**Pneumatic gripper with tool-changer back, for ITS holders and pallets**

**Who and why**
- A rental firm equips machine-tending robots in toolrooms. Its hands are docked, bumped and returned dirty.
- The robot collects the hand itself, then moves electrode holders and small pallets between rack and machine.

**Targets**
- 300 a year; at most €1,100 to make; at most 4.5 kg.
- Carries 5 kg in any attitude, at 10 m/s² acceleration.
- Without air it keeps its hold, with 110 N at each finger.
- Opens fully from 3 to 8 bar, and within 0.2 s at 6 bar.
- Holder's centre at least 200 mm ahead of the seating face.
- Opened fingers clear the neck by 3 mm a side; their last 40 mm pass a 40 mm gap.
- From 130 mm forward, at most 50 mm high; nothing below the coupling's underside.
- Reports open, holding and missed.
- Chips and coolant mist; one million grips between services.
- Bent fingers replaceable without opening the drive.
- Air ports it doesn't need stay available to customers.

**Must fit** (from the pull stud's axis, in the seating face)
- Seating face 150 x 37 mm; two lugs 7 mm proud, flanks 117.2 mm apart at the face, leaning outward 30°.
- Stud: collar 36.5 mm, tapering to 34.8 at 9.4; waist 25.6 from 13.6 to 18.5; head 34 from 22.7 to 32.6.
- Robot pulls the stud with 4 kN, boosted 15 kN.
- Four 10.5 mm air ports, 37 mm up, at 0, 18.8, 37.6 and 56.4 mm right, 1.5 mm proud.
- Six contacts, pitch 2.85 mm, 48.8 mm up, centred 47.5 mm left; 24 V, fused at 0.25 A.
- Holder: 7 mm high groove; neck 12 mm across two flats, 16 mm long, edges broken 0.5 mm.

**Maker**
- An automation builder with machining, grinding, sheet metal, welding and printing; suppliers for castings, mouldings, extrusions, springs, heat treatment, coatings and electronics.

---

**What the hand has to survive**

Distances run forward from the seating face.

- Carrying: 5 kg x (9.8 + 10) m/s² is about 100 N at the neck. At 214 mm that is 21 N m on the coupling; the hand's own weight adds about 4. The robot's 4 kN acting 18 mm from the plate's edge resists 72 N m.
- Docking: 15 kN on the stud.
- No air: 110 N at each finger from stored force alone.
- Collision: a finger opens against something solid at full pressure.

**1. Springs close, air opens**

A double-acting cylinder would need a check valve to hold without air, and a slow leak would still drop the load. An electric drive against the same springs needs 386 N x 12 mm = 4.6 J in 0.2 s, or 23 W; the contacts give 6 W. So two springs close the fingers and air only opens them. One port is enough, and the other three end in open elbows for customers.

Each spring has 2.3 mm wire, 17.5 mm outside diameter and 5.6 N/mm. Together they give 2 x 5.6 x 30 = 336 N on a 12 mm neck and 454 N fully open. The wire then sees 1.23 x 8 x 227 x 15.2 / (π x 2.3³), about 890 MPa, so the springs are shot-peened and preset.

**2. An oval piston keeps the nose low**

At 3 bar the piston must beat 454 N of springs and an estimated 40 N of seal drag, which takes 1,647 mm², a 46 mm round bore. With the wall and cover below it, its axis would lie 31 mm above the underside and lift the nose to about 55 mm. An oval bore of 78 x 25 mm has 1,816 mm² and puts the axis at 21 mm. The nose ends at 44 mm.

**3. A wedge multiplies the springs**

A rack and pinion that moves the jaws as far as the piston gives each jaw 168 N. The grip acts 97 mm ahead of the guide, whose reactions are about 28 mm apart, so at a friction of 0.1 the guide eats 2 x 0.1 x 97/28 = 0.7 of the grip. That leaves 168/1.7 = 99 N, too little.

A wedge with hooks leaning 21° gives 168/tan(21° + 5.7°) = 334 N, or about 195 N at the finger. At a friction of 0.15 the guide eats 1.04 of the grip, which leaves 168/tan(21° + 8.5°)/2.04 = 145 N, and seal drag cuts that to 145 x (336 - 40)/336 = 128 N. Hooks at 25° and fingers 15 mm longer would leave 101 N, less than the 110 N asked for. The hooks pull and push, so one wedge closes, opens and centres both jaws. The piston's 12 mm becomes 4.6 mm at each jaw. With another 1 mm of closing travel the piston halts 2.8 mm from its stop on a 12 mm neck, so play and wear do not put the springs on the stop.

Ball-guided jaws would waste less grip, but the cost aim and the hard use favour plain slides: case-hardened, ground steel jaws in a hard-anodised T-slot. A nipple under each jaw feeds grease to the guide.

**4. Fingers that carry by shape**

Grip friction alone holds 2 x 110 x 0.15 = 33 N along the fingers, against 100 N. The notch therefore has ramps, 0.7 mm high at 45°, at both ends of the neck. They raise the hold to 2 x 110 x tan(45° + 8.5°), about 297 N. Ramps at 21° would hold 2 x 110 x tan(21° + 8.5°) = 124 N, only 1.2 times the load, where the trade asks for twice, so a holder could fly off. The steep ramps give less lead-in: a holder may lie 1.2 mm out of place along the fingers, not 2.3 mm. Across the fingers, 6.5 mm blades carry the holder in its groove.

The blades are 5.9 mm wide. Fully open they span 32 mm, and the bumps beside the notch clear the neck by 3.2 mm a side. The fingers are stainless 420, hardened through. Each sits on two 8 mm centring sleeves with two M5 screws, so a bent one comes off from outside.

**5. A drive unit inside a light body**

Cutting the bore straight into the body would save four screws, but a scored bore would then scrap the largest piece. A separate housing can be tested and swapped as a unit.

The body is aluminium 6061-T6. It weighs about 1 kg; in steel it would add nearly 2 kg and break the mass limit. A casting would still need its pocket, ports and threads machined, with tooling on top, so at 300 a year it is milled from a block.

The robot's side wears at every docking. The plate and stud are separate pieces of stainless 420, hardened and ground. At the stud's waist, 15 kN on 326 mm² is 46 MPa. Its M8 screw is tightened to 25 kN, so the joint does not open.

**6. Air and signals past a crowded bar**

A straight drilling from the port above the stud would break into the chamber where the switch cables rise. The right-hand port therefore turns up into an elbow, and a 5 mm tube leads to a second elbow over the cylinder cover. From there air passes the roof and an O-ring and enters behind the piston.

Two magnets in the piston work two three-wire switches in slots under the housing. "Gripped" comes on 1 mm from the closed stop, and a 12 mm neck halts the piston 2.8 mm from it. "Open" comes on for the last millimetre of opening. Neither signal at rest means a miss. Two switches with three wires each use all six contacts. Their 3 mm cables rise through the bar, in split rubber plugs, and loop into the contact block, where they plug into a small board.

**Making the pieces**

- Body and contact block: milled 6061-T6, black anodised. The 6.5 mm corner radii of the body's main pocket suit a stout cutter.
- Gripper housing: milled 6061-T6, hard anodised, bore polished; a 30° mouth leads the seal in.
- Cylinder cover and piston: milled 6061-T6, anodised.
- Coupling plate: milled, face and lugs induction hardened, ground. Pull stud: turned, hardened, ground.
- Wedge and jaws: 16MnCr5, milled, case-hardened, ground on the running faces.
- Fingers: milled, hardened, ground.
- Piston rod: turned stainless 303.
- Bottom and wedge covers: laser-cut sheet, aluminium 5052 and stainless 304.
- Contact insert: milled acetal, since a mould does not pay for 300.
- Bought or made outside: springs, board, elbows, tube, switches, magnets, seals, guide band, screws, dowels, sleeves, nipples, breathers, contact pins, plugs, sockets, grommets, cable plugs and cable ties.

**Putting it together**

1. Slide the jaws into the housing from both sides. Put the wedge in from the front, close the jaws on its hooks and push it home.
2. From the rear fit rod, springs and piston. A press holds the springs while one M5 x 55 screw joins piston, rod and wedge.
3. Fit the cylinder cover with its top level with the housing's, then wedge cover, breather, nipples and port seal.
4. Press the dowels into the body and screw the unit under its roof. Pass the switches down through the bar into their slots, set them and tie their leads. Push the split plugs into the cable holes from above.
5. Seat the plate under the bar with the M6 screws snug. Tighten the M8 screws, then the M6. Fit the stud.
6. Fit bottom cover, the breather in the body's side, elbows and tube. Run sealant into the gap round the wedge cover's edge, also above its two windows, and into the slot between bottom cover and plate.
7. Plug the leads into the contact block and screw it down on sealant. Fit the fingers last.

For service, the bottom cover gives access to switches and nipples. The sealant along its front and rear edges is then renewed.

**Check against the brief**

The model that follows doesn't yet have the wiper lips and wider blades asked for below; they hold up its release.

- Volume: every process suits 300 a year.
- Cost: not costed, so the €1,100 isn't shown; pieces and bought parts have to be priced before release. Plain slides, sheet covers and the absence of moulds and castings serve it.
- Mass: estimated at 3.8 kg; to be weighed.
- 5 kg: each blade sees about 50 N x 33 mm / 36 mm³ = 46 MPa from the load and 195 N x 33 mm / 34 mm³, about 190 MPa, from the grip, together under a quarter of the steel's yield. Sideways, the grip's 2 x 110 N is 2.2 times the load. The hold along the fingers, 297 N or three times the load, depends on the grip; to be tested.
- 110 N without air: met by calculation without wiper lips, with 128 N at a friction of 0.15 and with seal drag; to be tested. Each jaw then pulls (168 - 20)/tan 29.5° = 262 N, so the lips may take 37 N of it: (262 - 37)/2.04 = 110 N.
- Opening from 3 to 8 bar: 545 - 454 - 40 = 51 N to spare at 3 bar, of which wiper lips that drag 37 N a jaw would take 2 x 37 x tan 29.5° = 42 N; to be tested. The 9 N left is 2% of the spring force, less than springs usually vary, and must also cover the jaws' friction, so the lips' drag has to be set lower or the springs sorted by force. At 8 bar the force is there, but the stress in the 1.4 mm wall between bore and switch slots isn't shown and must be worked out before release.
- Opening time: 12 mm at a planned 200 mm/s is 60 ms; to be tested.
- Reach: met, 214 mm against at least 200 mm.
- Neck clearance and gap: met, 3.2 mm a side, about 3.05 mm after play in guide and hooks, against 3 mm; and 32 mm wide over the last 46 mm, against 40 mm over the last 40 mm.
- Height and underside: met, 45 mm of the 50 mm allowed at 130 mm forward; nothing hangs below the plate.
- Three signals: to be tested on each hand. "Gripped" switches 1 mm of piston travel from a miss and 1.8 mm from a 12 mm neck.
- Chips and mist: missed in part. The covers stop coarse chips, sealant closes the wedge cover's edge and the slot between bottom cover and plate, and split rubber plugs close the cable holes, but mist still passes the cover's gaps round the jaws. Wiper lips must close them; their shape has to be worked out, and their drag, which comes off the grip, measured and kept under 37 N a jaw. The piston shifts 1,816 mm² x 12 mm = 22 cm³ of air inside the body at each stroke. A filtered breather, sunk in the body's side where knocks don't reach it, lets that air in and out; without it the body would suck more mist past the jaws.
- One million grips: to be tested.
- Finger change: met, two screws each.
- Spare ports: met, three.
- Coupling and holder interfaces: met in size; wear of the lug flanks is to be tested. The 15 kN pull is met by calculation.

Weak spots:

- A finger blocked at 8 bar may see about 1,250 N, an estimate. 1,250 x 41.6/34 is about 1,530 MPa, a quarter above the steel's yield, so the blade will probably bend. It is the piece that is easiest to replace, but surviving this collision stays open: the blade must grow from 5.9 to about 7 mm wide, which gives 1,250 x 42.7/48, about 1,110 MPa, and an open span of 34 mm.
- Guide play of about 0.035 mm lets the notch droop 0.035 x 97/20.6 = 0.16 mm.
- The outer screw heads cut away much of the lug flanks. About 10 mm of their 37 mm height stays; the pressure on it has to be worked out, and if it is too high, the outer screws must move inward.

design.py (build123d, millimetres) builds the pieces and their assembly, and ends with product, the parts list, where each made piece names the folder of its shop programs. Its other words: bodies: what moves as one, the first standing still; joins: how the copies of a body hold; joints: a tree, each at 0 in the pose drawn; flexible: thin and springy; stops: copies that meet at the end of a range; couples: gears, screws, belts and cables; springs: their two ends; cables: drawn only; order: each copy with the way it comes from, and how far; show: about six seconds of the product at work; stands: false if it is held, hung or bolted down; mounted: what a wall, door or bench holds; tube: a soft hose that may be pinched shut; in_place: wound, tied or threaded where it sits; carries: the load of its use; yearly: how many are made in a year; spec: the ratings, loads, sizes and flows of such a product; aside: pushed off its place meanwhile; drives: what moves each axis; tools: tool points with their payload. Part 1 of 2:

FILE: design.py
"""Pneumatic gripper for ITS holders and pallets, with the passive half of a tool changer.

x runs across the hand, y from the coupling's seating face to the fingertips, z up.
Air behind an oval piston pushes a wedge forward and opens the jaws; two springs close them.
"""

import math

from build123d import *


# Screws: pitch, tap drill, clearance hole, counterbore, head diameter
PITCH = {2: 0.4, 2.5: 0.45, 3: 0.5, 4: 0.7, 5: 0.8, 6: 1, 8: 1.25}
TAP_DRILL = {2: 1.6, 2.5: 2.05, 3: 2.5, 4: 3.3, 5: 4.2, 6: 5, 8: 6.8}
CLEARANCE = {2: 2.2, 2.5: 2.9, 4: 4.5, 5: 5.5, 6: 6.6, 8: 9}
COUNTERBORE = {2: 4.4, 4: 8, 5: 9.5, 6: 11, 8: 14}
CAP_HEAD = {2: (3.8, 1.5), 4: (7, 3), 5: (8.5, 4), 6: (10, 5), 8: (13, 6)}  # diameter, key
SUNK_HEAD = {2.5: (5.6, 1.5), 5: (10, 3)}  # diameter, key
RUN_OUT = 2  # pitches of core hole under a blind thread
REAM_STOCK, REAM_ROOM = 0.2, 0.6  # a reamed hole is drilled so much smaller and deeper
EDGE, LEAD, SMALL_LEAD = 0.4, 0.5, 0.3  # broken edges, lead-in chamfers

PLATE_W, PLATE_T, PLATE_H, PLATE_CORNER = 150, 32, 37, 1
STUD_Z = PLATE_H / 2
LUG_H, LUG_ROOT, LUG_ANGLE = 7, 58.6, 30
LUG_TIP = LUG_ROOT + LUG_H * math.tan(math.radians(LUG_ANGLE))
BOLT_INNER, BOLT_OUTER, BOLT_ROW = 25.5, 61.5, 9.5
BOLT_SEAT = 14  # depth of the counterbores
BOLTS = [(x, z) for x in (-BOLT_OUTER, -BOLT_INNER, BOLT_INNER, BOLT_OUTER) for z in (BOLT_ROW, -BOLT_ROW)]
# The body's wall and the underside of its bar locate the plate; one dowel in an upright slot locates it sideways only
DOWEL_D, DOWEL_L, DOWEL_X, DOWEL_IN = 6, 16, 43.5, 8.5
DOWEL_GRIP, DOWEL_SLIP, DOWEL_FLOAT = 0.01, 0.05, 2  # ISO 8734 m6 pins: tight in the body's H7 holes, free in the other piece, whose slot is so much longer
PILOT_D, PILOT_L, PILOT_PLAY = 18, 6, 0.02
BAR_SCREW_PITCH, BAR_SCREW_Y, BAR_SCREW_SEAT = 32.8, 17.6, 54.5
LEFT_SCREW_Y = 25.5  # the left one stands clear of the contact block, in front of it
BAR_SCREWS = [((k - 1.5) * BAR_SCREW_PITCH, BAR_SCREW_Y if k else LEFT_SCREW_Y) for k in range(4)]
BAR_THREAD, STUD_THREAD = 10, 21

# Pull stud
STUD_L, STUD_BORE, STUD_NOSE_R = 32.6, 15.5, 6.5
COLLAR_D, COLLAR_END_D, COLLAR_L = 36.5, 34.8, 9.4
WAIST_D, WAIST_FROM, WAIST_TO, WAIST_R = 25.6, 13.6, 18.5, 1.5
HEAD_D, HEAD_FROM = 34, 22.7
RINGS, RING_FIRST, RING_PITCH, RING_DEPTH = 3, 23.6, 1, 0.35  # 60 degree vees
STUD_SEAT, STUD_SEAT_R = 12, 0.8  # of its screw

# Body
BODY_REAR, BODY_FRONT, BODY_BOTTOM, BODY_TOP = 1, 134, 2, 62
CREASE_Y, SLOPE, TAPER = 33, 10, 15
BAR_CORNER, NOSE_R = 2, 2.5
PORTS, PORT_PITCH, PORT_Z, PORT_D, PORT_DEPTH = 4, 18.8, 55.5, 10.5, 5
PORT_X = [k * PORT_PITCH for k in range(PORTS)]
STRIP_X, STRIP_L, STRIP_H, STRIP_PROUD, STRIP_R = sum(PORT_X) / PORTS, 69, 12, 2.5, 1.5
AIR_D = 3  # drillings
ELBOW_Y = 8
ELBOW_THREAD = 6
PORT_DRILL = ELBOW_Y - BODY_REAR + STRIP_PROUD + AIR_D / 2
FEED_Y, FEED_SEAT_Z, FEED_SEAT_D = 50, 57.5, 11
UNIT_SCREW_X, UNIT_REAR_Y, UNIT_FRONT_Y = 20.7, FEED_Y, 87.5
UNIT_REAR_SEAT, UNIT_FRONT_SEAT = 51.5, 46
CABLE_D, CABLE_X, CABLE_Y = 3, 9.6, 28.3
CABLE_HOLE_D, CABLE_PLUG_L = 4.6, 3  # the plugs end below the cables' bends
BODY_VENT_SEAT, BODY_VENT_Y, BODY_VENT_D = 59, 62, 13  # sinks the breather in the body's right side, with room for its spanner
WALL_Y, BAY_HALF, BAY_Y, MOUTH_HALF, MOUTH_Y, POCKET_R = 44.5, 54, 88, 44, 98, 6.5  # pocket
ROOF_Z, ROOF_STEP_Y, MOUTH_Z = 43, 107.5, 39.5
CHAMBER_HALF, CHAMBER_Y, CHAMBER_TO, CHAMBER_Z = 16, 24, 41, 57  # room for a switch to pass over the plate, and for the cables' bends and ties
RISER_Y, BEND_R = 33.7, 9.5  # the cables rise in front of the plate
BOLT_THREAD = 15.5
PIN_D, PIN_L, PIN_X, PIN_Y, PIN_IN = 4, 10, 29, 78, 5.5  # dowels of the gripper unit

# Covers of sheet
SHEET_T, SHEET_THREAD = 2, 7.5
BOTTOM_INSET, BOTTOM_GAP = 1.5, 0.5
BOTTOM_SCREWS = [(s * x, y) for x, y in ((DOWEL_X, 38.5), (58.5, 68), (48, 112)) for s in (-1, 1)]
LID_PLAY, LID_R, WINDOW_FROM, WINDOW_TO, WINDOW_R = 0.2, 1, 12.2, 35.6, 0.3  # the wedge cover fills the body's mouth; the jaws' necks shut its two windows from behind
LID_SCREWS = [(x, z) for x in (-39.7, 0, 39.7) for z in (-13.5, 13.5)]

# Contact block and insert
BLOCK_X, BLOCK_L, BLOCK_W, BLOCK_H = -47.5, 47, 18, 18.5
BLOCK_SCREW_X, BLOCK_SCREW_SEAT, BLOCK_THREAD = 18.8, 13.3, 8.5
BLOCK_SCREWS = [(BLOCK_X + x, BODY_REAR + BLOCK_W / 2) for x in (-BLOCK_SCREW_X, BLOCK_SCREW_X)]
INSERT_L, INSERT_H, INSERT_Z, INSERT_PLAY, INSERT_SCREW_X = 31, 8.4, 5.3, 0.2, 11.3
INSERT_T, INSERT_SEAT, INSERT_THREAD = 3.5, 2.2, 4.5
KEY_L, KEY_H, KEY_DEPTH, NOTCH_W, NOTCH_H = 19, 0.9, 2, 1.2, 1.2
CONTACTS, CONTACT_PITCH, CONTACT_D, CONTACT_PROUD, CONTACT_HOLE = 6, 2.85, 1.9, 1.4, 2.1
CONTACT_X = [(k - (CONTACTS - 1) / 2) * CONTACT_PITCH for k in range(CONTACTS)]
NOTCH_X = (CONTACT_X[0] + CONTACT_X[1]) / 2
BOARD_T, BOARD_INSET = 1, 0.1
CAVITY_HALF, CAVITY_FROM, CAVITY_H, CAVITY_R, CAVITY_WALL = 9, 3, 10, 1.7, 1.5
CAVITY_WIDE, CAVITY_STEP = 11.5, 11.3  # wider at the grommets
WELL_TO, WELL_DEPTH, WELL_R, CORE_D, CORE_BEND = 14.5, 8, 3.5, 0.9, 2.7  # a blind well in the bar takes the loops of the leads' cores
LEAD_X, GROMMET_HOLE, GROMMET_D, GROMMET_LIP = 4.5, 6, 8.5, 1  # the hole passes the plug
SOCKET, SOCKET_DEPTH, SOCKET_DROP = (7.5, 3.7, 6), 3.2, 0.5  # JST ZH, three ways, mouth down
PLUG, PLUG_GRIP, PLUG_PITCH = (4.5, 2.8, 5), 0.04, 1.5
TIE_W, TIE_T, TIE_HEAD = 2.5, 1, (5, 4.7, 3.6)  # cable ties as strain relief

# Cylinder: an oval of the area of a 48 mm bore
AXIS_Z, COVER_T = 21, 10
HOUSING_Y = FEED_Y + COVER_T / 2
UNIT_W, UNIT_TOP, UNIT_BOTTOM = 87, ROOF_Z - AXIS_Z, -18.5
BORE_L, BORE_H, BORE_LEAD, BORE_LEAD_ANGLE = 78, 25, 0.7, 30
STROKE, OVERTRAVEL = 12, 1  # with nothing between them the fingers close further, so the springs bear on the work and not on the stop
SPIGOT_L, SPIGOT_PLAY, SPIGOT_GROOVE_Y = 4, 0.2, 1.2  # the play lets the cover's top line up with the housing's: both seat on the body's roof
RECESS_D, RECESS_DEPTH, RELIEF, RELIEF_RIM = 12, 11.5, 0.5, 3
FEED_DRILL = UNIT_TOP - RECESS_D / 2 + 1
COVER_SCREWS = [(x, z) for x in (-38, 38) for z in (-13, 13)]
COVER_SEAT, COVER_THREAD, UNIT_THREAD, REAR_THREAD = 4.5, 10, 10.4, 9
PISTON_FROM, PISTON_T, PISTON_PLAY, PISTON_GROOVE_Y = SPIGOT_L + OVERTRAVEL, 11, 0.3, 1.5
BORE_DEPTH = PISTON_FROM + PISTON_T + STROKE
PISTON_CORD, PISTON_GROOVE_W, PISTON_GLAND = 2.62, 3.2, 2.35  # AS568 X-ring, squeezed 10%; gland: from the groove's floor to the bore
BAND_Y, BAND_W, BAND_T, BAND_GROOVE_W, BAND_GLAND, BAND_GAP = 6.3, 2.5, 1.55, 2.6, 1.6, 2  # guide band: keeps the piston off the bore
CORD, GROOVE_W, GLAND = 1.5, 2, 1.2
PORT_SEAL_D = 7
ROD_D, ROD_PLAY, ROD_BORE, ROD_SOCKET, ROD_PILOT_D, ROD_PILOT_L = 14, 0.06, 5.3, 3, 8, 3  # both sides of the rod's bearing are at the outside pressure: it needs no seal
SPRING_X, SPRING_D, SPRING_WIRE, SPRING_COILS, SPRING_FREE = 26.5, 17.5, 2.3, 14.5, 86.5  # 5.6 N/mm; 600 to 885 MPa, shot-peened and preset
SPRING_POCKET_D, SPRING_SEAT = 18, 54
CUP_D, CUP_L, CUP_FLOOR, CUP_PLAY = 20, 11, 2, 0.6  # the springs reach through the piston, into cups that enter the cover
SPRING_FROM = PISTON_FROM - CUP_L + CUP_FLOOR
SPRING_FITTED = SPRING_SEAT - SPRING_FROM
MAGNET_D, MAGNET_L, MAGNET_Z, MAGNET_HOLE, MAGNET_SUNK = 4, 4, -7.8, 4.1, 0.5  # sunk below the face that meets the stop
WASHER_D, WASHER_T = 9, 1
VENT_Y, VENT_THREAD, VENT_HEX = 32, 6, 8
SLOT_D, SLOT_Z, SLOT_L, SLIT_W, LEAD_NOTCH = 4.2, -16, 42, 3.2, 5  # 4 mm C-slots; the switches are set from below
ENTRY_Y, ENTRY_L, ENTRY_W, ENTRY_DEPTH = 47.5, 21, 5, 4.8  # where a switch drops out of its slot
SWITCH_D, SWITCH_L, RIDGE_W, RIDGE_H, SWITCH_LIFT = 4, 17, 2.8, 2, 0.15  # lift: its screw presses it against the slot's lips
SWITCH_SCREW_Y, SET_SCREW_L, SET_SCREW_TIP = 6, 4, 2.1
SWITCH_REACH, GRIPPED_FROM, OPEN_FROM = 3.7, 0, 11  # a switch is on (3 mT) within its reach of the magnet; the piston's places at which the two come on

# Guide, wedge and jaws, from the housing's rear face
HOUSING_L = BODY_FRONT - SHEET_T - HOUSING_Y
STEP_Y, GUIDE_TOP = 46, 18
GUIDE_Y, GUIDE_W, GUIDE_H, NECK_H = 56, 12, 21, 15
GUIDE_PLAY, FREE_PLAY = 0.06, 0.4  # hard anodising takes 0.025 of this and of the rod's play
UNDERCUT_W, UNDERCUT_DEPTH, UNDERCUT_R = 3, 0.8, 0.5  # run-out for the grinding wheel at the jaw's shoulders; the grease grooves are alike
GREASE_X, GREASE_D, NIPPLE_SEAT_D, NIPPLE_SEAT, NIPPLE_HEX, NIPPLE_H, NIPPLE_THREAD = 24, 2.5, 8, 3, 5, 2.5, 4  # a nipple under each closed jaw
WEDGE_Y, WEDGE_L, WEDGE_W, WEDGE_H, WEDGE_WEB, WEDGE_ANGLE = 46.5, 18, 31.6, 11, 5, 21
NEST_Y, NEST_W, NEST_H, NEST_R = 45, 32.6, 14.6, 3.1  # the wedge's pocket, which centres it for the rod's pilot
SPINE, HOOK_GAP, HOOK_T, HOOK_PLAY, LIP_GAP, WEDGE_THREAD = 1.5, 4, 3.5, 0.03, 0.3, 13.8
RAMP_L = 1.5  # length of the lead-ins on the hooks and on the jaws' loaded ends
ROD_FROM = PISTON_FROM + PISTON_T - ROD_SOCKET
ROD_L = WEDGE_Y - ROD_FROM
WEDGE_RATIO = math.tan(math.radians(WEDGE_ANGLE))
JAW_STROKE, JAW_OVERTRAVEL = STROKE * WEDGE_RATIO, OVERTRAVEL * WEDGE_RATIO
JAW_Y, JAW_END, LIP_X, NECK_X, JAW_BLOCK_Y = HOUSING_Y + GUIDE_Y, 38, 1, 5, 25.5
STEM_X, STEM_INNER_R, STEM_OUTER_R = 13.5, 1, 2.1  # where the jaw passes the wedge cover

# Jaw blocks and fingers
JAW_X, JAW_W, JAW_FRONT = 15.8, 25, 154.2
FINGER_SCREW_Y, FINGER_SCREW_PITCH = 147.8, 14
FINGER_SCREW_X = [JAW_X - FINGER_SCREW_PITCH / 2, JAW_X + FINGER_SCREW_PITCH / 2]
FINGER_TOP, FINGER_T = 19.5, 6.5
HEEL, HEEL_H, HEEL_GAP = 6, 2, 0.3  # the finger's raised end under the jaw, which holds the threads
SLEEVE_D, SLEEVE_BORE, SLEEVE_L, SLEEVE_SEAT = 8, 5.3, 6, 3.1
FINGER_IN, FINGER_OUT, BLADE_OUT, BLEND_R = 5.5, 27.3, 11.4, 15  # lengths along y are from the screws
SHOULDER_Y, FINGER_L, TIP_OUT, TIP_IN, TIP_BEVEL, TIP_R = 10.8, 79.5, 8.8, 7, 5, 1.5
TIP_RISE, TIP_ANGLE = 1.5, 30  # lead-in under the tip
NOTCH_FLOOR, BUMP_X, NOTCH_FROM, NOTCH_TO, NOTCH_R = 5.3, 4.6, 58, 74, 1.2  # the notch closes on the neck of an ITS holder or pallet
BUMP_L, RAMP, BUMP_BACK = 4.1, 0.7, 1.8  # the ramps rise at 45 degrees to hold the neck; the bump's back is gentler
GRIP_Y = FINGER_SCREW_Y + (NOTCH_FROM + NOTCH_TO) / 2
HOLDER_NECK = 12  # across its two flats, which are as long as the notch
GRIPPING = round((HOLDER_NECK / 2 - NOTCH_FLOOR) / WEDGE_RATIO, 1)
BEVEL, BEVEL_FROM, BEVEL_TO = 1.7, 10, 50

# Push-in elbows and tube
HEX, HEX_ROUND, HEX_H, STEM_D, STEM_TOP, ORIFICE, FITTING_THREAD = 7.5, 8.3, 6.2, 3.6, 8.5, 2.4, 4  # ISO metric M5 x 0.8
ELBOW_H, KNEE_D, FOOT_D, FOOT_H, RIB = 11.3, 5.8, 7, 0.7, 1.1
NECK_D, BARREL_D, BARREL_FROM, BARREL_TO, TUBE_STOP = 7.6, 10, 3.7, 10.4, 3
FERRULE_D, FERRULE_L, FERRULE_SEAT, FERRULE_IN, COLLET_D, COLLET_FROM, CLAW = 9.4, 1.3, 8, 2, 6.6, 6.4, 1
BUTTON_W, BUTTON_H, BUTTON_T, ELBOW_REACH = 11, 9.6, 1.2, 14
TUBE_D, TUBE_BORE = 5, 3
ELBOW_SEATS = [*[(x, ELBOW_Y, BODY_TOP) for x in PORT_X], (0, FEED_Y, FEED_SEAT_Z)]
ELBOW_TURNS = [76, 90, 90, 79, 23]  # the bodies swivel; degrees from +x
HEX_TURNS = [30, 30, 0, 0, 0]
TUBE_WAY = [(59.9, 31, 71.9), (57.2, 40.3, 70), (52, 48.2, 69), (45, 54, 68.8), (37.8, 57.2, 68.8), (30.4, 58.7, 68.8), (23, 58.4, 68.8)]

DOWN = (Align.CENTER, Align.CENTER, Align.MAX)
UP = (Align.CENTER, Align.CENTER, Align.MIN)


def side_x(y):
    """Half the body's width on its tapered part."""
    return PLATE_W / 2 - (y - CREASE_Y) * math.tan(math.radians(TAPER))


def flank_x(offset, y):
    """x of the slanted face that lies so far out from the wedge's spine, y from the wedge's rear face."""
    return SPINE + offset / math.cos(math.radians(WEDGE_ANGLE)) + (WEDGE_L - y) * WEDGE_RATIO


def flank_y(offset, x):
    """Where that face reaches x."""
    return (flank_x(offset, 0) - x) / WEDGE_RATIO


def slant_band(inner, outer, y0, y1, shift=0):
    """Corners of the strip between two slanted faces; shift is where the wedge's rear face lies."""
    return [(flank_x(inner, y0 - shift), y0), (flank_x(outer, y0 - shift), y0), (flank_x(outer, y1 - shift), y1), (flank_x(inner, y1 - shift), y1)]


def flipped(corners):
    return [(-c[0], *c[1:]) for c in reversed(corners)]


def both_sides(half):
    return half + flipped(half)


def rectangle(x0, y0, x1, y1, r=0):
    return [(x0, y0, r), (x1, y0, r), (x1, y1, r), (x0, y1, r)]


PLATE_OUTLINE = both_sides([(LUG_ROOT, 0), (LUG_TIP, -LUG_H), (PLATE_W / 2 - PLATE_CORNER, -LUG_H), (PLATE_W / 2, PLATE_CORNER - LUG_H),
                            (PLATE_W / 2, PLATE_T - PLATE_CORNER), (PLATE_W / 2 - PLATE_CORNER, PLATE_T)])
STUD_PROFILE = [(PILOT_D / 2 - PILOT_PLAY / 2, 0, LEAD), (COLLAR_D / 2, 0), (COLLAR_END_D / 2, COLLAR_L), (WAIST_D / 2, WAIST_FROM, WAIST_R), (WAIST_D / 2, WAIST_TO, WAIST_R),
                (HEAD_D / 2, HEAD_FROM), (HEAD_D / 2, STUD_L, STUD_NOSE_R), (STUD_BORE / 2, STUD_L),
                (STUD_BORE / 2, STUD_SEAT, STUD_SEAT_R), (CLEARANCE[8] / 2, STUD_SEAT), (CLEARANCE[8] / 2, -PILOT_L),
                (PILOT_D / 2 - PILOT_PLAY / 2 - LEAD, -PILOT_L), (PILOT_D / 2 - PILOT_PLAY / 2, LEAD - PILOT_L)]
TAPERED_SIDE = [(PLATE_W / 2, CREASE_Y), (side_x(BODY_FRONT), BODY_FRONT, NOSE_R)]
BODY_OUTLINE = both_sides([(PLATE_W / 2 - BAR_CORNER, BODY_REAR), (PLATE_W / 2, BODY_REAR + BAR_CORNER), *TAPERED_SIDE])
SKIRT_OUTLINE = both_sides([(PLATE_W / 2 - PLATE_CORNER, PLATE_T), *TAPERED_SIDE])
POCKET_SIDE = [(BAY_HALF, WALL_Y, POCKET_R), (BAY_HALF, BAY_Y, POCKET_R), (MOUTH_HALF, MOUTH_Y, POCKET_R)]
POCKET_OUTLINE = both_sides([*POCKET_SIDE, (MOUTH_HALF, BODY_FRONT + 2 * POCKET_R)])
ROOF_OUTLINE = both_sides([*POCKET_SIDE, (MOUTH_HALF, ROOF_STEP_Y, POCKET_R)])
CHAMBER_OUTLINE = rectangle(-CHAMBER_HALF, CHAMBER_Y, CHAMBER_HALF, CHAMBER_TO, POCKET_R)
PASSAGE_OUTLINE = rectangle(-CHAMBER_HALF, CHAMBER_Y + POCKET_R, CHAMBER_HALF, WALL_Y + POCKET_R)
STRIP_OUTLINE = rectangle(STRIP_X - STRIP_L / 2, PORT_Z - STRIP_H / 2, STRIP_X + STRIP_L / 2, PORT_Z + STRIP_H / 2, STRIP_R)
BOTTOM_OUTLINE = both_sides([(side_x(y) - BOTTOM_INSET, y, NOSE_R) for y in (PLATE_T + BOTTOM_GAP, BODY_FRONT - BOTTOM_GAP)])
LID_HALF, WINDOW_Z = MOUTH_HALF - LID_PLAY, -NECK_H / 2 - LID_PLAY
LID_OUTLINE = both_sides([(LID_HALF, UNIT_BOTTOM, LID_R), (LID_HALF, GUIDE_TOP, LID_R), (WINDOW_TO, GUIDE_TOP, LID_R), (WINDOW_TO, WINDOW_Z, WINDOW_R),
                          (WINDOW_FROM, WINDOW_Z, WINDOW_R), (WINDOW_FROM, GUIDE_TOP, LID_R)])
BLOCK_OUTLINE = both_sides([(BLOCK_L / 2 - SMALL_LEAD, 0), (BLOCK_L / 2, SMALL_LEAD), (BLOCK_L / 2, BLOCK_W - SMALL_LEAD), (BLOCK_L / 2 - SMALL_LEAD, BLOCK_W)])
CAVITY_OUTLINE = both_sides([(CAVITY_HALF, CAVITY_FROM, CAVITY_R), (CAVITY_HALF, CAVITY_STEP), (CAVITY_WIDE, CAVITY_STEP, CAVITY_R), (CAVITY_WIDE, BLOCK_W - CAVITY_WALL, CAVITY_R)])
WELL_OUTLINE = rectangle(BLOCK_X - CAVITY_HALF, BODY_REAR + CAVITY_FROM, BLOCK_X + CAVITY_HALF, WELL_TO, WELL_R)
UNIT_SECTION = rectangle(-UNIT_W / 2, UNIT_BOTTOM, UNIT_W / 2, UNIT_TOP)
HOUSING_OUTLINE = rectangle(-UNIT_W / 2, 0, UNIT_W / 2, HOUSING_L)
GUIDE_SIDE = [(GUIDE_Y, GUIDE_H / 2), (GUIDE_Y + GUIDE_W, GUIDE_H / 2), (GUIDE_Y + GUIDE_W, NECK_H / 2), (HOUSING_L, NECK_H / 2)]
GUIDE_SECTION = [(y, -z) for y, z in GUIDE_SIDE] + GUIDE_SIDE[::-1]
NEST_OUTLINE = rectangle(-NEST_W / 2, -NEST_H / 2, NEST_W / 2, NEST_H / 2, NEST_R)
NIPPLES = [(x, GUIDE_Y + GUIDE_W / 2) for x in (-GREASE_X, GREASE_X)]
WEDGE_OUTLINE = both_sides([(WEDGE_W / 2 - SMALL_LEAD, 0), (WEDGE_W / 2, SMALL_LEAD), (WEDGE_W / 2, flank_y(HOOK_GAP + HOOK_T, WEDGE_W / 2)), (flank_x(HOOK_GAP + HOOK_T, WEDGE_L), WEDGE_L)])
HOOK_GROOVE = [(flank_x(n, y), y) for n, y in ((0, 0), (HOOK_GAP + SMALL_LEAD, 0), (HOOK_GAP, RAMP_L), (HOOK_GAP, WEDGE_L), (0, WEDGE_L))]
JAW_SHIFT = WEDGE_Y - GUIDE_Y
JAW_REAR, JAW_FACE, JAW_TIP = GUIDE_PLAY / 2, GUIDE_W - GUIDE_PLAY / 2, JAW_FRONT - JAW_Y
JAW_NECK_Y, JAW_SCREW_Y = HOUSING_L - LID_PLAY - GUIDE_Y, FINGER_SCREW_Y - JAW_Y
JAW_STEP_Y, JAW_STEP_Z = JAW_SCREW_Y - HEEL - HEEL_GAP, FINGER_TOP + HEEL_H - AXIS_Z
JAW_IN, JAW_OUT = JAW_X - JAW_W / 2, JAW_X + JAW_W / 2
JAW_HEAD = [(flank_x(LIP_GAP, JAW_REAR - JAW_SHIFT), JAW_REAR), (JAW_END - RAMP_L, JAW_REAR), (JAW_END, JAW_REAR + LEAD), (JAW_END, JAW_FACE),
            (LIP_X + LEAD, JAW_FACE), (LIP_X, JAW_FACE - LEAD), (LIP_X, flank_y(LIP_GAP, LIP_X) + JAW_SHIFT)]
JAW_OUTER_SIDE = [(JAW_END, JAW_NECK_Y), (JAW_OUT, JAW_NECK_Y, STEM_OUTER_R), (JAW_OUT, JAW_TIP)]
JAW_NECK = [(NECK_X, JAW_FACE), (JAW_END, JAW_FACE), *JAW_OUTER_SIDE, (JAW_IN, JAW_TIP), (JAW_IN, JAW_BLOCK_Y),
            (STEM_X, JAW_BLOCK_Y, STEM_INNER_R), (STEM_X, JAW_NECK_Y, STEM_INNER_R), (NECK_X, JAW_NECK_Y)]
FINGER_OUTLINE = [(JAW_IN, -HEEL), (JAW_OUT, -HEEL), (JAW_OUT, HEEL - 2), (FINGER_OUT, HEEL, 3.5),
                  (FINGER_OUT, SHOULDER_Y), (BLADE_OUT, SHOULDER_Y + FINGER_OUT - BLADE_OUT, BLEND_R),
                  (BLADE_OUT, FINGER_L - TIP_BEVEL), (TIP_OUT, FINGER_L, TIP_R), (TIP_IN, FINGER_L, TIP_R), (BUMP_X, FINGER_L - TIP_IN + BUMP_X),
                  (BUMP_X, NOTCH_TO + RAMP), (NOTCH_FLOOR, NOTCH_TO, NOTCH_R), (NOTCH_FLOOR, NOTCH_FROM, NOTCH_R), (BUMP_X, NOTCH_FROM - RAMP),
                  (BUMP_X, NOTCH_FROM - RAMP - BUMP_L), (FINGER_IN, NOTCH_FROM - RAMP - BUMP_L - BUMP_BACK, 3.5), (FINGER_IN, HEEL + 1, 3.5), (JAW_IN, HEEL - 2)]


def outline(corners, plane=Plane.XY):
    """A sketch on that plane through corners (u, v) or (u, v, radius), counter-clockwise."""
    with BuildSketch(plane, mode=Mode.PRIVATE) as sketch:
        Polygon(*[c[:2] for c in corners], align=None)
        for u, v, r in (c for c in corners if len(c) > 2 and c[2]):
            fillet(sketch.vertices().sort_by_distance((u, v, 0))[0], r)
    return sketch.sketch


def level(z):
    return Plane.XY.offset(z)


def under(z):
    """A plane that looks down, with the product's x and -y."""
    return Plane((0, 0, z), (1, 0, 0), (0, 0, -1))


def rear(y):
    """A plane that looks toward the stud, with the product's x and z."""
    return Plane.XZ.offset(-y)


def front(y):
    """A plane that looks toward the fingers, with the product's -x and z."""
    return Plane((0, y, 0), (-1, 0, 0), (0, 1, 0))


def bore(d, depth, lead=0):
    """A hole into the work plane, with a lead-in chamfer."""
    Cylinder(d / 2, depth, align=DOWN, mode=Mode.SUBTRACT)
    if lead:
        Cone(d / 2, d / 2 + lead, lead, align=DOWN, mode=Mode.SUBTRACT)


def core_depth(d, depth):
    return depth + RUN_OUT * PITCH[d]


def tapped_hole(d, depth):
    bore(d, depth)
    bore(TAP_DRILL[d], core_depth(d, depth))


def reamed_hole(d, depth, over=0):
    bore(d + over, depth, SMALL_LEAD)
    bore(d - REAM_STOCK, depth + REAM_ROOM)


def dowel_slot(plane, d, depth, rotation=0):
    """It holds its pin one way only."""
    with BuildSketch(plane.offset(-depth), mode=Mode.PRIVATE) as slot:
        SlotCenterToCenter(DOWEL_FLOAT, d + DOWEL_SLIP, rotation=rotation)
    with BuildSketch(plane.offset(-SMALL_LEAD), mode=Mode.PRIVATE) as mouth:
        SlotCenterToCenter(DOWEL_FLOAT, d + DOWEL_SLIP, rotation=rotation)
    extrude(slot.sketch, amount=depth, mode=Mode.SUBTRACT)
    extrude(mouth.sketch, amount=SMALL_LEAD, taper=-45, mode=Mode.SUBTRACT)


def oval_groove(y, width, gland):
    """Round a piston or a spigot; gland is from its floor to the bore."""
    with BuildSketch(rear(y), mode=Mode.PRIVATE) as groove:
        SlotOverall(BORE_L, BORE_H)
        SlotOverall(BORE_L - 2 * gland, BORE_H - 2 * gland, mode=Mode.SUBTRACT)
    extrude(groove.sketch, amount=-width, mode=Mode.SUBTRACT)


def make_coupling_plate():
    with BuildPart() as plate:
        extrude(outline(PLATE_OUTLINE), amount=PLATE_H / 2, both=True)
        chamfer([e for f in plate.faces().filter_by(Axis.Z) for e in f.edges()], EDGE)
        with Locations(rear(-LUG_H)), Locations(*BOLTS):
            CounterBoreHole(CLEARANCE[8] / 2, COUNTERBORE[8] / 2, LUG_H + BOLT_SEAT)
        with Locations(rear(0)):
            bore(PILOT_D, PILOT_L + LEAD, LEAD)
            tapped_hole(8, STUD_THREAD)
        dowel_slot(front(PLATE_T).shift_origin((DOWEL_X, PLATE_T, 0)), DOWEL_D, DOWEL_IN, rotation=90)
        with Locations(level(PLATE_H / 2)), Locations(*BAR_SCREWS):
            tapped_hole(6, BAR_THREAD)
    return plate.part


def make_pull_stud():
    with BuildPart() as stud:
        revolve(outline(STUD_PROFILE, Plane.XZ), Axis.Z)
        with BuildSketch(Plane.XZ):
            with Locations(*[(HEAD_D / 2, RING_FIRST + k * RING_PITCH) for k in range(RINGS)]):
                RegularPolygon(RING_DEPTH, 3, rotation=180)
        revolve(axis=Axis.Z, mode=Mode.SUBTRACT)
    return stud.part


def make_body():
    with BuildPart() as body:
        extrude(outline(BODY_OUTLINE, level(PLATE_H)), amount=BODY_TOP - PLATE_H)
        chamfer(body.faces().sort_by(Axis.Z)[-1].edges(), EDGE)
        extrude(outline(SKIRT_OUTLINE, level(BODY_BOTTOM)), amount=PLATE_H - BODY_BOTTOM)
        split(bisect_by=Plane((0, CREASE_Y, BODY_TOP)).rotated((-SLOPE, 0, 0)), keep=Keep.BOTTOM)
        extrude(outline(STRIP_OUTLINE, rear(BODY_REAR)), amount=STRIP_PROUD)
        chamfer(body.faces().sort_by(Axis.Y)[0].edges(), SMALL_LEAD)
        # Room for the gripper unit and the switch cables
        for corners, ceiling in ((POCKET_OUTLINE, MOUTH_Z), (ROOF_OUTLINE, ROOF_Z), (PASSAGE_OUTLINE, ROOF_Z), (CHAMBER_OUTLINE, CHAMBER_Z)):
            extrude(outline(corners), amount=ceiling, mode=Mode.SUBTRACT)
        extrude(outline(WELL_OUTLINE, level(BODY_TOP)), amount=-WELL_DEPTH, mode=Mode.SUBTRACT)
        # Air: four ports that turn up into the elbows, and the feed through the roof
        with Locations(rear(BODY_REAR - STRIP_PROUD)), Locations(*[(x, PORT_Z) for x in PORT_X]):
            bore(PORT_D, PORT_DEPTH, SMALL_LEAD)
            bore(AIR_D, PORT_DRILL)
        with Locations(*ELBOW_SEATS):
            tapped_hole(5, ELBOW_THREAD)
        with Locations(ELBOW_SEATS[-1]):
            Cylinder(FEED_SEAT_D / 2, BODY_TOP - FEED_SEAT_Z, align=UP, mode=Mode.SUBTRACT)
            Hole(AIR_D / 2)
        # Holes from above
        with Locations(level(BODY_TOP)):
            with Locations(*BAR_SCREWS):
                CounterBoreHole(CLEARANCE[6] / 2, COUNTERBORE[6] / 2, BODY_TOP - BAR_SCREW_SEAT)
            for y, seat in ((UNIT_REAR_Y, UNIT_REAR_SEAT), (UNIT_FRONT_Y, UNIT_FRONT_SEAT)):
                with Locations((-UNIT_SCREW_X, y), (UNIT_SCREW_X, y)):
                    CounterBoreHole(CLEARANCE[5] / 2, COUNTERBORE[5] / 2, BODY_TOP - seat)
            with Locations((-CABLE_X, CABLE_Y), (CABLE_X, CABLE_Y)):
                bore(CABLE_HOLE_D, BODY_TOP - CHAMBER_Z)
            with Locations(*BLOCK_SCREWS):
                tapped_hole(4, BLOCK_THREAD)
        # Seat of the breather in the right side
        with Locations(Plane((BODY_VENT_SEAT, BODY_VENT_Y, AXIS_Z), z_dir=(1, 0, 0))):
            Cylinder(BODY_VENT_D / 2, PLATE_W / 2 - BODY_VENT_SEAT, align=UP, mode=Mode.SUBTRACT)
            tapped_hole(5, VENT_THREAD)
        # Face for the coupling plate
        with Locations(rear(PLATE_T)):
            with Locations(*[(x, STUD_Z + z) for x, z in BOLTS]):
                tapped_hole(8, BOLT_THREAD)
            with Locations((DOWEL_X, STUD_Z)):
                reamed_hole(DOWEL_D, DOWEL_IN)
        # Holes from below
        with Locations(under(ROOF_Z)), Locations((-PIN_X, -PIN_Y), (PIN_X, -PIN_Y)):
            reamed_hole(PIN_D, PIN_IN)
        with Locations(under(BODY_BOTTOM)), Locations(*[(x, -y) for x, y in BOTTOM_SCREWS]):
            tapped_hole(2.5, SHEET_THREAD)
    return body.part


def sheet_cover(corners, screws):
    with BuildPart() as cover:
        extrude(outline(corners), amount=SHEET_T)
        with Locations(level(SHEET_T)), Locations(*screws):
            CounterSinkHole(CLEARANCE[2.5] / 2, SUNK_HEAD[2.5][0] / 2, counter_sink_angle=90)
    return cover.part


def make_bottom_cover():
    return sheet_cover(BOTTOM_OUTLINE, BOTTOM_SCREWS)


def make_wedge_cover():
    return sheet_cover(LID_OUTLINE, LID_SCREWS)


def make_contact_block():
    with BuildPart() as block:
        extrude(outline(BLOCK_OUTLINE), amount=BLOCK_H)
        chamfer(block.faces().sort_by(Axis.Z)[-1].edges(), SMALL_LEAD)
        with BuildSketch(rear(0)), Locations((0, INSERT_Z)):
            SlotOverall(INSERT_L + INSERT_PLAY, INSERT_H + INSERT_PLAY)
        extrude(amount=-INSERT_T - BOARD_T, mode=Mode.SUBTRACT)
        extrude(outline(CAVITY_OUTLINE), amount=CAVITY_H, mode=Mode.SUBTRACT)
        with Locations(rear(INSERT_T + BOARD_T)), Locations((-INSERT_SCREW_X, INSERT_Z), (INSERT_SCREW_X, INSERT_Z)):
            tapped_hole(2, INSERT_THREAD)
        with Locations(front(BLOCK_W)), Locations((-LEAD_X, INSERT_Z), (LEAD_X, INSERT_Z)):
            bore(GROMMET_HOLE, CAVITY_WALL + CAVITY_R)
        with Locations((-BLOCK_SCREW_X, BLOCK_W / 2, BLOCK_H), (BLOCK_SCREW_X, BLOCK_W / 2, BLOCK_H)):
            CounterBoreHole(CLEARANCE[4] / 2, COUNTERBORE[4] / 2, BLOCK_H - BLOCK_SCREW_SEAT)
    return block.part


def make_contact_insert():
    with BuildPart() as insert:
        with BuildSketch():
            SlotOverall(INSERT_L, INSERT_H)
        extrude(amount=-INSERT_T)
        with BuildSketch():  # a long key at the top and a notch below give the polarity
            with Locations((0, INSERT_H / 2)):
                RectangleRounded(KEY_L, 2 * KEY_H, NOTCH_W / 2)
            with Locations((NOTCH_X, -INSERT_H / 2)):
                SlotOverall(2 * NOTCH_H, NOTCH_W, rotation=90)
        extrude(amount=-KEY_DEPTH, mode=Mode.SUBTRACT)
        with Locations(*[(x, 0) for x in CONTACT_X]):
            Hole(CONTACT_HOLE / 2)
        with Locations((-INSERT_SCREW_X, 0), (INSERT_SCREW_X, 0)):
            CounterBoreHole(CLEARANCE[2] / 2, COUNTERBORE[2] / 2, INSERT_SEAT)
    return insert.part


def make_contact_board():
    with BuildPart() as board:
        with BuildSketch():
            SlotOverall(INSERT_L - 2 * BOARD_INSET, INSERT_H - 2 * BOARD_INSET)
            with Locations((-INSERT_SCREW_X, 0), (INSERT_SCREW_X, 0)):
                Circle(CLEARANCE[2] / 2, mode=Mode.SUBTRACT)
        extrude(amount=BOARD_T)
    return board.part


def make_gripper_housing():
    with BuildPart() as housing:
        extrude(outline(HOUSING_OUTLINE, level(UNIT_BOTTOM)), amount=UNIT_TOP - UNIT_BOTTOM)
        extrude(outline(rectangle(-UNIT_W / 2, STEP_Y, UNIT_W / 2, HOUSING_L), level(GUIDE_TOP)), amount=UNIT_TOP - GUIDE_TOP, mode=Mode.SUBTRACT)
        # Jaw guide: a T-slot across the front, with a lead-in at each end, over a pocket for the wedge
        extrude(outline(GUIDE_SECTION, Plane.YZ), amount=UNIT_W / 2, both=True, mode=Mode.SUBTRACT)
        ends = [e for f in housing.faces().filter_by(Axis.X) for e in f.edges()]
        chamfer([e for e in ends if e.center().Y > STEP_Y and abs(e.center().Z) < GUIDE_H / 2 + LEAD], LEAD)
        extrude(outline(NEST_OUTLINE, rear(GUIDE_Y)), amount=GUIDE_Y - NEST_Y, mode=Mode.SUBTRACT)
        with Locations(front(HOUSING_L)), Locations(*LID_SCREWS):
            tapped_hole(2.5, SHEET_THREAD)
        # Cylinder
        with BuildSketch(rear(0)):
            SlotOverall(BORE_L, BORE_H)
        extrude(amount=-BORE_DEPTH, mode=Mode.SUBTRACT)
        mouth = housing.faces().sort_by(Axis.Y)[0]
        chamfer(mouth.inner_wires()[0].edges(), BORE_LEAD, BORE_LEAD / math.tan(math.radians(BORE_LEAD_ANGLE)), reference=mouth)
        with Locations(rear(BORE_DEPTH)):
            bore(ROD_D, NEST_Y - BORE_DEPTH, LEAD)
            with Locations((-SPRING_X, 0), (SPRING_X, 0)):
                bore(SPRING_POCKET_D, SPRING_SEAT - BORE_DEPTH, SMALL_LEAD)
        with Locations(rear(0)), Locations(*COVER_SCREWS):
            tapped_hole(4, COVER_THREAD)
        with Locations(Plane((UNIT_W / 2, VENT_Y, 0), z_dir=(1, 0, 0))):
            tapped_hole(5, VENT_THREAD)
            bore(TAP_DRILL[5], UNIT_W / 2 - SPRING_X)
        # Underside: slots for the switches, seats of the grease nipples
        with Locations(rear(0)), Locations((-CABLE_X, SLOT_Z), (CABLE_X, SLOT_Z)):
            bore(SLOT_D, SLOT_L)
        with BuildSketch(level(SLOT_Z)), Locations((-CABLE_X, 0), (CABLE_X, 0)):
            Rectangle(SLIT_W, 2 * SLOT_L)
        extrude(amount=UNIT_BOTTOM - SLOT_Z, mode=Mode.SUBTRACT)
        with BuildSketch(level(UNIT_BOTTOM)), Locations((-CABLE_X, ENTRY_Y), (CABLE_X, ENTRY_Y)):
            SlotOverall(ENTRY_L, ENTRY_W, rotation=90)
        extrude(amount=ENTRY_DEPTH, mode=Mode.SUBTRACT)
        with Locations(under(UNIT_BOTTOM)), Locations(*[(x, -y) for x, y in NIPPLES]):
            CounterBoreHole(3 / 2, NIPPLE_SEAT_D / 2, NIPPLE_SEAT, depth=-UNIT_BOTTOM)
        # Top: screws, a round hole and a slot for the dowels
        with Locations((0, -HOUSING_Y, UNIT_TOP)):
            with Locations((-UNIT_SCREW_X, UNIT_FRONT_Y), (UNIT_SCREW_X, UNIT_FRONT_Y)):
                tapped_hole(5, UNIT_THREAD)
            with Locations((-PIN_X, PIN_Y)):
                reamed_hole(PIN_D, PIN_IN, DOWEL_SLIP)
        dowel_slot(Plane((PIN_X, PIN_Y - HOUSING_Y, UNIT_TOP)), PIN_D, PIN_IN)
    return housing.part


def make_cylinder_cover():
    with BuildPart() as cover:
        with BuildSketch(rear(0)):
            SlotOverall(BORE_L - SPIGOT_PLAY, BORE_H - SPIGOT_PLAY)
        extrude(amount=-SPIGOT_L)
        chamfer(cover.faces().sort_by(Axis.Y)[-1].edges(), SMALL_LEAD)
        oval_groove(SPIGOT_GROOVE_Y, GROOVE_W, GLAND)
        extrude(outline(UNIT_SECTION, rear(0)), amount=COVER_T)
        with BuildSketch(rear(SPIGOT_L)):  # lets the air under the whole piston
            SlotOverall(BORE_L - 2 * RELIEF_RIM, BORE_H - 2 * RELIEF_RIM)
        extrude(amount=RELIEF, mode=Mode.SUBTRACT)
        with Locations(front(SPIGOT_L)):
            bore(RECESS_D, RECESS_DEPTH)
            with Locations((-SPRING_X, 0), (SPRING_X, 0)):
                bore(CUP_D + CUP_PLAY, RECESS_DEPTH)
        with Locations(rear(-COVER_T)), Locations(*COVER_SCREWS):
            CounterBoreHole(CLEARANCE[4] / 2, COUNTERBORE[4] / 2, COVER_SEAT)
        with Locations((0, -COVER_T / 2, UNIT_TOP)):
            bore(PORT_SEAL_D, GLAND)
            bore(AIR_D, FEED_DRILL)
            with Locations((-UNIT_SCREW_X, 0), (UNIT_SCREW_X, 0)):
                tapped_hole(5, REAR_THREAD)
        with BuildSketch(rear(0)), Locations((-CABLE_X, UNIT_BOTTOM), (CABLE_X, UNIT_BOTTOM)):  # ways for the switches' leads
            SlotCenterToCenter(2 * (SLOT_Z - UNIT_BOTTOM), LEAD_NOTCH, rotation=90)
        extrude(amount=COVER_T, mode=Mode.SUBTRACT)
    return cover.part


def make_piston():
    with BuildPart() as piston:
        with BuildSketch(rear(0)):
            SlotOverall(BORE_L - PISTON_PLAY, BORE_H - PISTON_PLAY)
        extrude(amount=-PISTON_T)
        chamfer([e for f in piston.faces().filter_by(Axis.Y) for e in f.edges()], SMALL_LEAD)
        oval_groove(PISTON_GROOVE_Y, PISTON_GROOVE_W, PISTON_GLAND)
        oval_groove(BAND_Y, BAND_GROOVE_W, BAND_GLAND)
        with Locations(rear(0)), Locations((-SPRING_X, 0), (SPRING_X, 0)):
            Cylinder(CUP_D / 2, CUP_L, align=UP)
        chamfer(piston.edges().filter_by(GeomType.CIRCLE).group_by(Axis.Y)[0], LEAD)
        with Locations(front(PISTON_T)):
            bore(ROD_D, ROD_SOCKET, SMALL_LEAD)
            Hole(CLEARANCE[5] / 2)
            with Locations((-SPRING_X, 0), (SPRING_X, 0)):
                bore(SPRING_POCKET_D, PISTON_T + CUP_L - CUP_FLOOR, SMALL_LEAD)
            with Locations((-CABLE_X, MAGNET_Z), (CABLE_X, MAGNET_Z)):
                bore(MAGNET_HOLE, MAGNET_L + MAGNET_SUNK)
    return piston.part


def make_piston_rod():
    with BuildPart() as rod:
        Cylinder((ROD_D - ROD_PLAY) / 2, ROD_L, align=UP)
        Cylinder((ROD_PILOT_D - PILOT_PLAY) / 2, ROD_L + ROD_PILOT_L, align=UP)
        ends = rod.edges().filter_by(GeomType.CIRCLE).group_by(Axis.Z)
        chamfer([ends[0][0], ends[1].sort_by(SortBy.RADIUS)[-1], ends[2][0]], SMALL_LEAD)
        Hole(ROD_BORE / 2)
    return rod.part


def make_wedge():
    with BuildPart() as wedge:
        extrude(outline(WEDGE_OUTLINE), amount=WEDGE_H / 2, both=True)
        for side in (1, -1):  # lead-ins along the rear face
            z = side * WEDGE_H / 2
            extrude(outline([(0, z), (0, z - side * SMALL_LEAD), (SMALL_LEAD, z)][::side], Plane.YZ), amount=WEDGE_W, both=True, mode=Mode.SUBTRACT)
        for corners in (HOOK_GROOVE, flipped(HOOK_GROOVE)):
            for z in (WEDGE_WEB / 2, -WEDGE_H / 2):
                extrude(outline(corners, level(z)), amount=(WEDGE_H - WEDGE_WEB) / 2, mode=Mode.SUBTRACT)
        with Locations(rear(0)):
            bore(ROD_PILOT_D, ROD_PILOT_L + LEAD, LEAD)
            tapped_hole(5, WEDGE_THREAD)
    return wedge.part


def make_jaw_right():
    head, neck = (GUIDE_H - FREE_PLAY) / 2, (NECK_H - GUIDE_PLAY) / 2
    with BuildPart() as jaw:
        extrude(outline(JAW_HEAD), amount=head, both=True)
        extrude(outline(JAW_NECK), amount=neck, both=True)
        with BuildSketch(Plane.YZ), Locations(*[(JAW_FACE + UNDERCUT_W / 2, s * neck) for s in (-1, 1)]):
            RectangleRounded(UNDERCUT_W, 2 * UNDERCUT_DEPTH, UNDERCUT_R)
        extrude(amount=JAW_END, mode=Mode.SUBTRACT)
        # Grease goes through the head, and along a groove above and below to its running faces
        with BuildSketch(rear(0)), Locations((GREASE_X, head), (GREASE_X, -head)):
            RectangleRounded(UNDERCUT_W, 2 * UNDERCUT_DEPTH, UNDERCUT_R)
        extrude(amount=-GUIDE_W, mode=Mode.SUBTRACT)
        with Locations((GREASE_X, GUIDE_W / 2)):
            Hole(GREASE_D / 2)
        # Slanted T-slot for the wedge's hook
        extrude(outline(slant_band(0, HOOK_GAP, 0, JAW_NECK_Y, JAW_SHIFT)), amount=(WEDGE_WEB + FREE_PLAY) / 2, both=True, mode=Mode.SUBTRACT)
        extrude(outline(slant_band(HOOK_GAP - HOOK_PLAY, HOOK_GAP + HOOK_T + HOOK_PLAY, 0, JAW_NECK_Y, JAW_SHIFT)), amount=(WEDGE_H + FREE_PLAY) / 2, both=True, mode=Mode.SUBTRACT)
        # Seat for the finger
        extrude(outline(rectangle(0, JAW_STEP_Y, JAW_END, JAW_TIP), level(JAW_STEP_Z)), amount=-NECK_H, mode=Mode.SUBTRACT)
        with Locations(*[(x, JAW_SCREW_Y, neck) for x in FINGER_SCREW_X]):
            CounterSinkHole(CLEARANCE[5] / 2, SUNK_HEAD[5][0] / 2, counter_sink_angle=90)
        with Locations(under(JAW_STEP_Z)), Locations(*[(x, -JAW_SCREW_Y) for x in FINGER_SCREW_X]):
            bore(SLEEVE_D, SLEEVE_SEAT, SMALL_LEAD)
    return jaw.part


def make_jaw_left():
    with BuildPart() as jaw:
        mirror(make_jaw_right(), about=Plane.YZ)
    return jaw.part


def make_finger_right():
    with BuildPart() as finger:
        extrude(outline(FINGER_OUTLINE, level(HEEL_H)), amount=-FINGER_T - HEEL_H)
        extrude(outline(rectangle(0, HEEL, JAW_OUT, FINGER_L)), amount=HEEL_H, mode=Mode.SUBTRACT)
        # A bevel on the inner edge clears the holder's spigot, and runs out before the notch
        extrude(outline([(FINGER_IN, -BEVEL), (FINGER_IN + BEVEL, 0), (FINGER_IN - BEVEL, 0)], rear(BEVEL_TO)), amount=BEVEL_TO - BEVEL_FROM, mode=Mode.SUBTRACT)
        with Locations((FINGER_IN, BEVEL_FROM), (FINGER_IN, BEVEL_TO)):
            Cone(0, BEVEL, BEVEL, align=DOWN, mode=Mode.SUBTRACT)
        split(bisect_by=Plane((0, FINGER_L, TIP_RISE - FINGER_T)).rotated((TIP_ANGLE, 0, 0)), keep=Keep.TOP)
        with Locations(*[(x, 0, HEEL_H) for x in FINGER_SCREW_X]):
            bore(SLEEVE_D, SLEEVE_SEAT, SMALL_LEAD)
            Hole(5 / 2)
    return finger.part


def make_finger_left():
    with BuildPart() as finger:
        mirror(make_finger_right(), about=Plane.YZ)
    return finger.part


def make_closing_spring():
    with BuildPart() as spring:
        Cylinder(SPRING_D / 2, SPRING_FITTED, align=UP)
        Hole(SPRING_D / 2 - SPRING_WIRE)
    return spring.part


# Bought parts

def hexagon_socket(key, z, depth):
    with BuildSketch(level(z), mode=Mode.PRIVATE) as socket:
        RegularPolygon(key / 2, 6, major_radius=False)
    extrude(socket.sketch, amount=-depth, mode=Mode.SUBTRACT)


def make_cap_screw(d, length):
    head, key = CAP_HEAD[d]
    with BuildPart() as screw:
        Cylinder(head / 2, d, align=UP)
        chamfer(screw.edges().sort_by(Axis.Z)[-1], 0.08 * d)
        Cylinder(d / 2, length, align=DOWN)
        chamfer(screw.edges().sort_by(Axis.Z)[0], 0.6 * PITCH[d])
        hexagon_socket(key, d, 0.55 * d)
    return screw.part


def make_sunk_screw(d, length):
    head, key = SUNK_HEAD[d]
    with BuildPart() as screw:
        Cylinder(d / 2, length, align=DOWN)
        chamfer(screw.edges().sort_by(Axis.Z)[0], 0.6 * PITCH[d])
        Cone(d / 2, head / 2, (head - d) / 2, align=DOWN)
        hexagon_socket(key, 0, 0.44 * d)
    return screw.part


def make_set_screw():
    with BuildPart() as screw:
        Cylinder(2 / 2, SET_SCREW_L, align=DOWN)
        chamfer(screw.edges().sort_by(Axis.Z)[0], 0.6 * PITCH[2])
        hexagon_socket(0.9, 0, 1.5)
    return screw.part


def make_pin(d, length, hole=0):
    """A dowel, magnet or sleeve with chamfered ends."""
    with BuildPart() as pin:
        Cylinder(d / 2, length, align=UP)
        chamfer(pin.edges().filter_by(GeomType.CIRCLE), 0.05 * d)
        if hole:
            Hole(hole / 2)
    return pin.part


def make_sealing_washer():
    with BuildPart() as washer:
        Cylinder(WASHER_D / 2, WASHER_T, align=UP)
        Hole(5.1 / 2)
    return washer.part


def make_o_ring(outer, cord):
    with BuildPart() as ring:
        Torus((outer - cord) / 2, cord / 2)
    return ring.part

def make_oval_ring(gland, cord, lobed=False):
    """An O-ring or X-ring as it lies on the floor of an oval groove."""
    radius, half = BORE_H / 2 - gland + cord / 2, (BORE_L - BORE_H) / 2
    with BuildPart() as ring:
        with BuildLine() as path:
            Line((half, radius), (-half, radius))
            ThreePointArc((-half, radius), (-half - radius, 0), (-half, -radius))
            Line((-half, -radius), (half, -radius))
            ThreePointArc((half, -radius), (half + radius, 0), (half, radius))
        with BuildSketch(Plane((half, radius, 0), x_dir=(0, 1, 0), z_dir=(-1, 0, 0))):
            if lobed:
                Rectangle(0.75 * cord, 0.75 * cord)
                with GridLocations(0.6 * cord, 0.6 * cord, 2, 2):
                    Circle(0.2 * cord)
            else:
                Circle(cord / 2)
        sweep(path=path.wire())
    return ring.part


def make_guide_band():
    """A length of strip laid round the piston, with a gap at the top."""
    with BuildPart() as band:
        with BuildSketch():
            SlotOverall(BORE_L - 2 * (BAND_GLAND - BAND_T), BORE_H - 2 * (BAND_GLAND - BAND_T))
            SlotOverall(BORE_L - 2 * BAND_GLAND, BORE_H - 2 * BAND_GLAND, mode=Mode.SUBTRACT)
            Rectangle(BAND_GAP, BORE_H, align=(Align.CENTER, Align.MAX), mode=Mode.SUBTRACT)
        extrude(amount=BAND_W / 2, both=True)
    return band.part


def make_grease_nipple():
    with BuildPart() as nipple:
        with BuildSketch():
            RegularPolygon(NIPPLE_HEX / 2, 6, major_radius=False)
        extrude(amount=NIPPLE_H)
        Cylinder(3 / 2, NIPPLE_THREAD, align=DOWN)
        with Locations((0, 0, NIPPLE_H)):
            CounterSinkHole(0.6, 1.8, counter_sink_angle=90)
    return nipple.part


def make_breather():
    with BuildPart() as breather:
        with BuildSketch():
            RegularPolygon(VENT_HEX / 2, 6, major_radius=False)
        extrude(amount=3)
        Cone(3.2, 2.5, 6, align=UP)
        Cylinder(5 / 2, FITTING_THREAD, align=DOWN)
        Hole(ORIFICE / 2)
    return breather.part


def make_switch():
    with BuildPart() as switch:
        Cylinder(SWITCH_D / 2, SWITCH_L, rotation=(90, 0, 0))
        Box(RIDGE_W, SWITCH_L, RIDGE_H, align=UP)
        with Locations((0, SWITCH_SCREW_Y)):
            Hole(2 / 2)
    return switch.part


def make_contact():
    with BuildPart() as contact:
        Cylinder(CONTACT_D / 2, INSERT_T + CONTACT_PROUD, align=UP)
        with Locations((0, 0, INSERT_T + CONTACT_PROUD)):
            Cone(0, 0.5, 0.4, align=DOWN, mode=Mode.SUBTRACT)  # centres the robot's spring pin
    return contact.part


def make_lead_socket():
    with BuildPart() as socket:
        Box(*SOCKET, align=UP)
        with Locations((0, 0, SOCKET[2])):
            Box(*PLUG[:2], SOCKET_DEPTH, align=DOWN, mode=Mode.SUBTRACT)
            with Locations((0, SOCKET[1] / 2)):
                Box(1, 1, SOCKET_DEPTH, align=DOWN, mode=Mode.SUBTRACT)  # keyway
    return socket.part


def make_lead_plug():
    with BuildPart() as plug:
        Box(PLUG[0] + PLUG_GRIP, *PLUG[1:], align=UP)
        with Locations((0, PLUG[1] / 2)):
            Box(0.9, 0.8, PLUG[2], align=UP)  # key
    return plug.part


def make_grommet():
    with BuildPart() as grommet:
        with Locations((0, 0, GROMMET_LIP / 2), (0, 0, -CAVITY_WALL - GROMMET_LIP / 2)):
            Cylinder(GROMMET_D / 2, GROMMET_LIP)
        fillet(grommet.edges().filter_by(GeomType.CIRCLE), 0.4 * GROMMET_LIP)
        Cylinder(GROMMET_HOLE / 2, CAVITY_WALL, align=DOWN)
        Hole(CABLE_D / 2)
    return grommet.part


def make_cable_plug():
    """A slit length of rubber tube; its hole squeezes the slit shut."""
    with BuildPart() as plug:
        Cylinder(CABLE_HOLE_D / 2, CABLE_PLUG_L, align=UP)
        Hole(CABLE_D / 2)
    return plug.part


def make_cable_tie():
    """Closed round a cable along y, with its tail cut flush."""
    r = CABLE_D / 2
    with BuildPart() as tie:
        with Locations((-r - TIE_T / 2, 0, -r - TIE_HEAD[2] / 2)):
            Box(*TIE_HEAD)
            fillet(tie.edges().filter_by(Axis.Z), TIE_HEAD[0] / 5)
            fillet(tie.faces().sort_by(Axis.Z)[0].edges(), TIE_T / 3)
            Box(TIE_T * 2, TIE_W + 0.6, TIE_HEAD[2], mode=Mode.SUBTRACT)  # slot for the tail
            Box(TIE_T, TIE_W, TIE_HEAD[2])
        with BuildSketch(Plane.XZ):
            Circle(r + TIE_T)
            Rectangle(r + TIE_T, r + TIE_T, align=Align.MAX)
            Circle(r, mode=Mode.SUBTRACT)
            Rectangle(r, r, align=Align.MAX, mode=Mode.SUBTRACT)
        extrude(amount=TIE_W / 2, both=True)
    return tie.part


def along_tube(x):
    """A plane across an elbow's outlet."""
    return Plane((x, 0, ELBOW_H), (0, 1, 0), (1, 0, 0))


def make_elbow_stud():
    with BuildPart() as stud:
        Cylinder(HEX_ROUND / 2, HEX_H, align=UP)
        chamfer(stud.edges().filter_by(GeomType.CIRCLE), LEAD)
        with BuildSketch():
            RegularPolygon(HEX / 2, 6, major_radius=False)
        extrude(amount=HEX_H, mode=Mode.INTERSECT)
        Cylinder(STEM_D / 2, STEM_TOP, align=UP)
        Cylinder(5 / 2, FITTING_THREAD, align=DOWN)
        chamfer(stud.edges().sort_by(Axis.Z)[0], EDGE)
        Hole(ORIFICE / 2)
    return stud.part
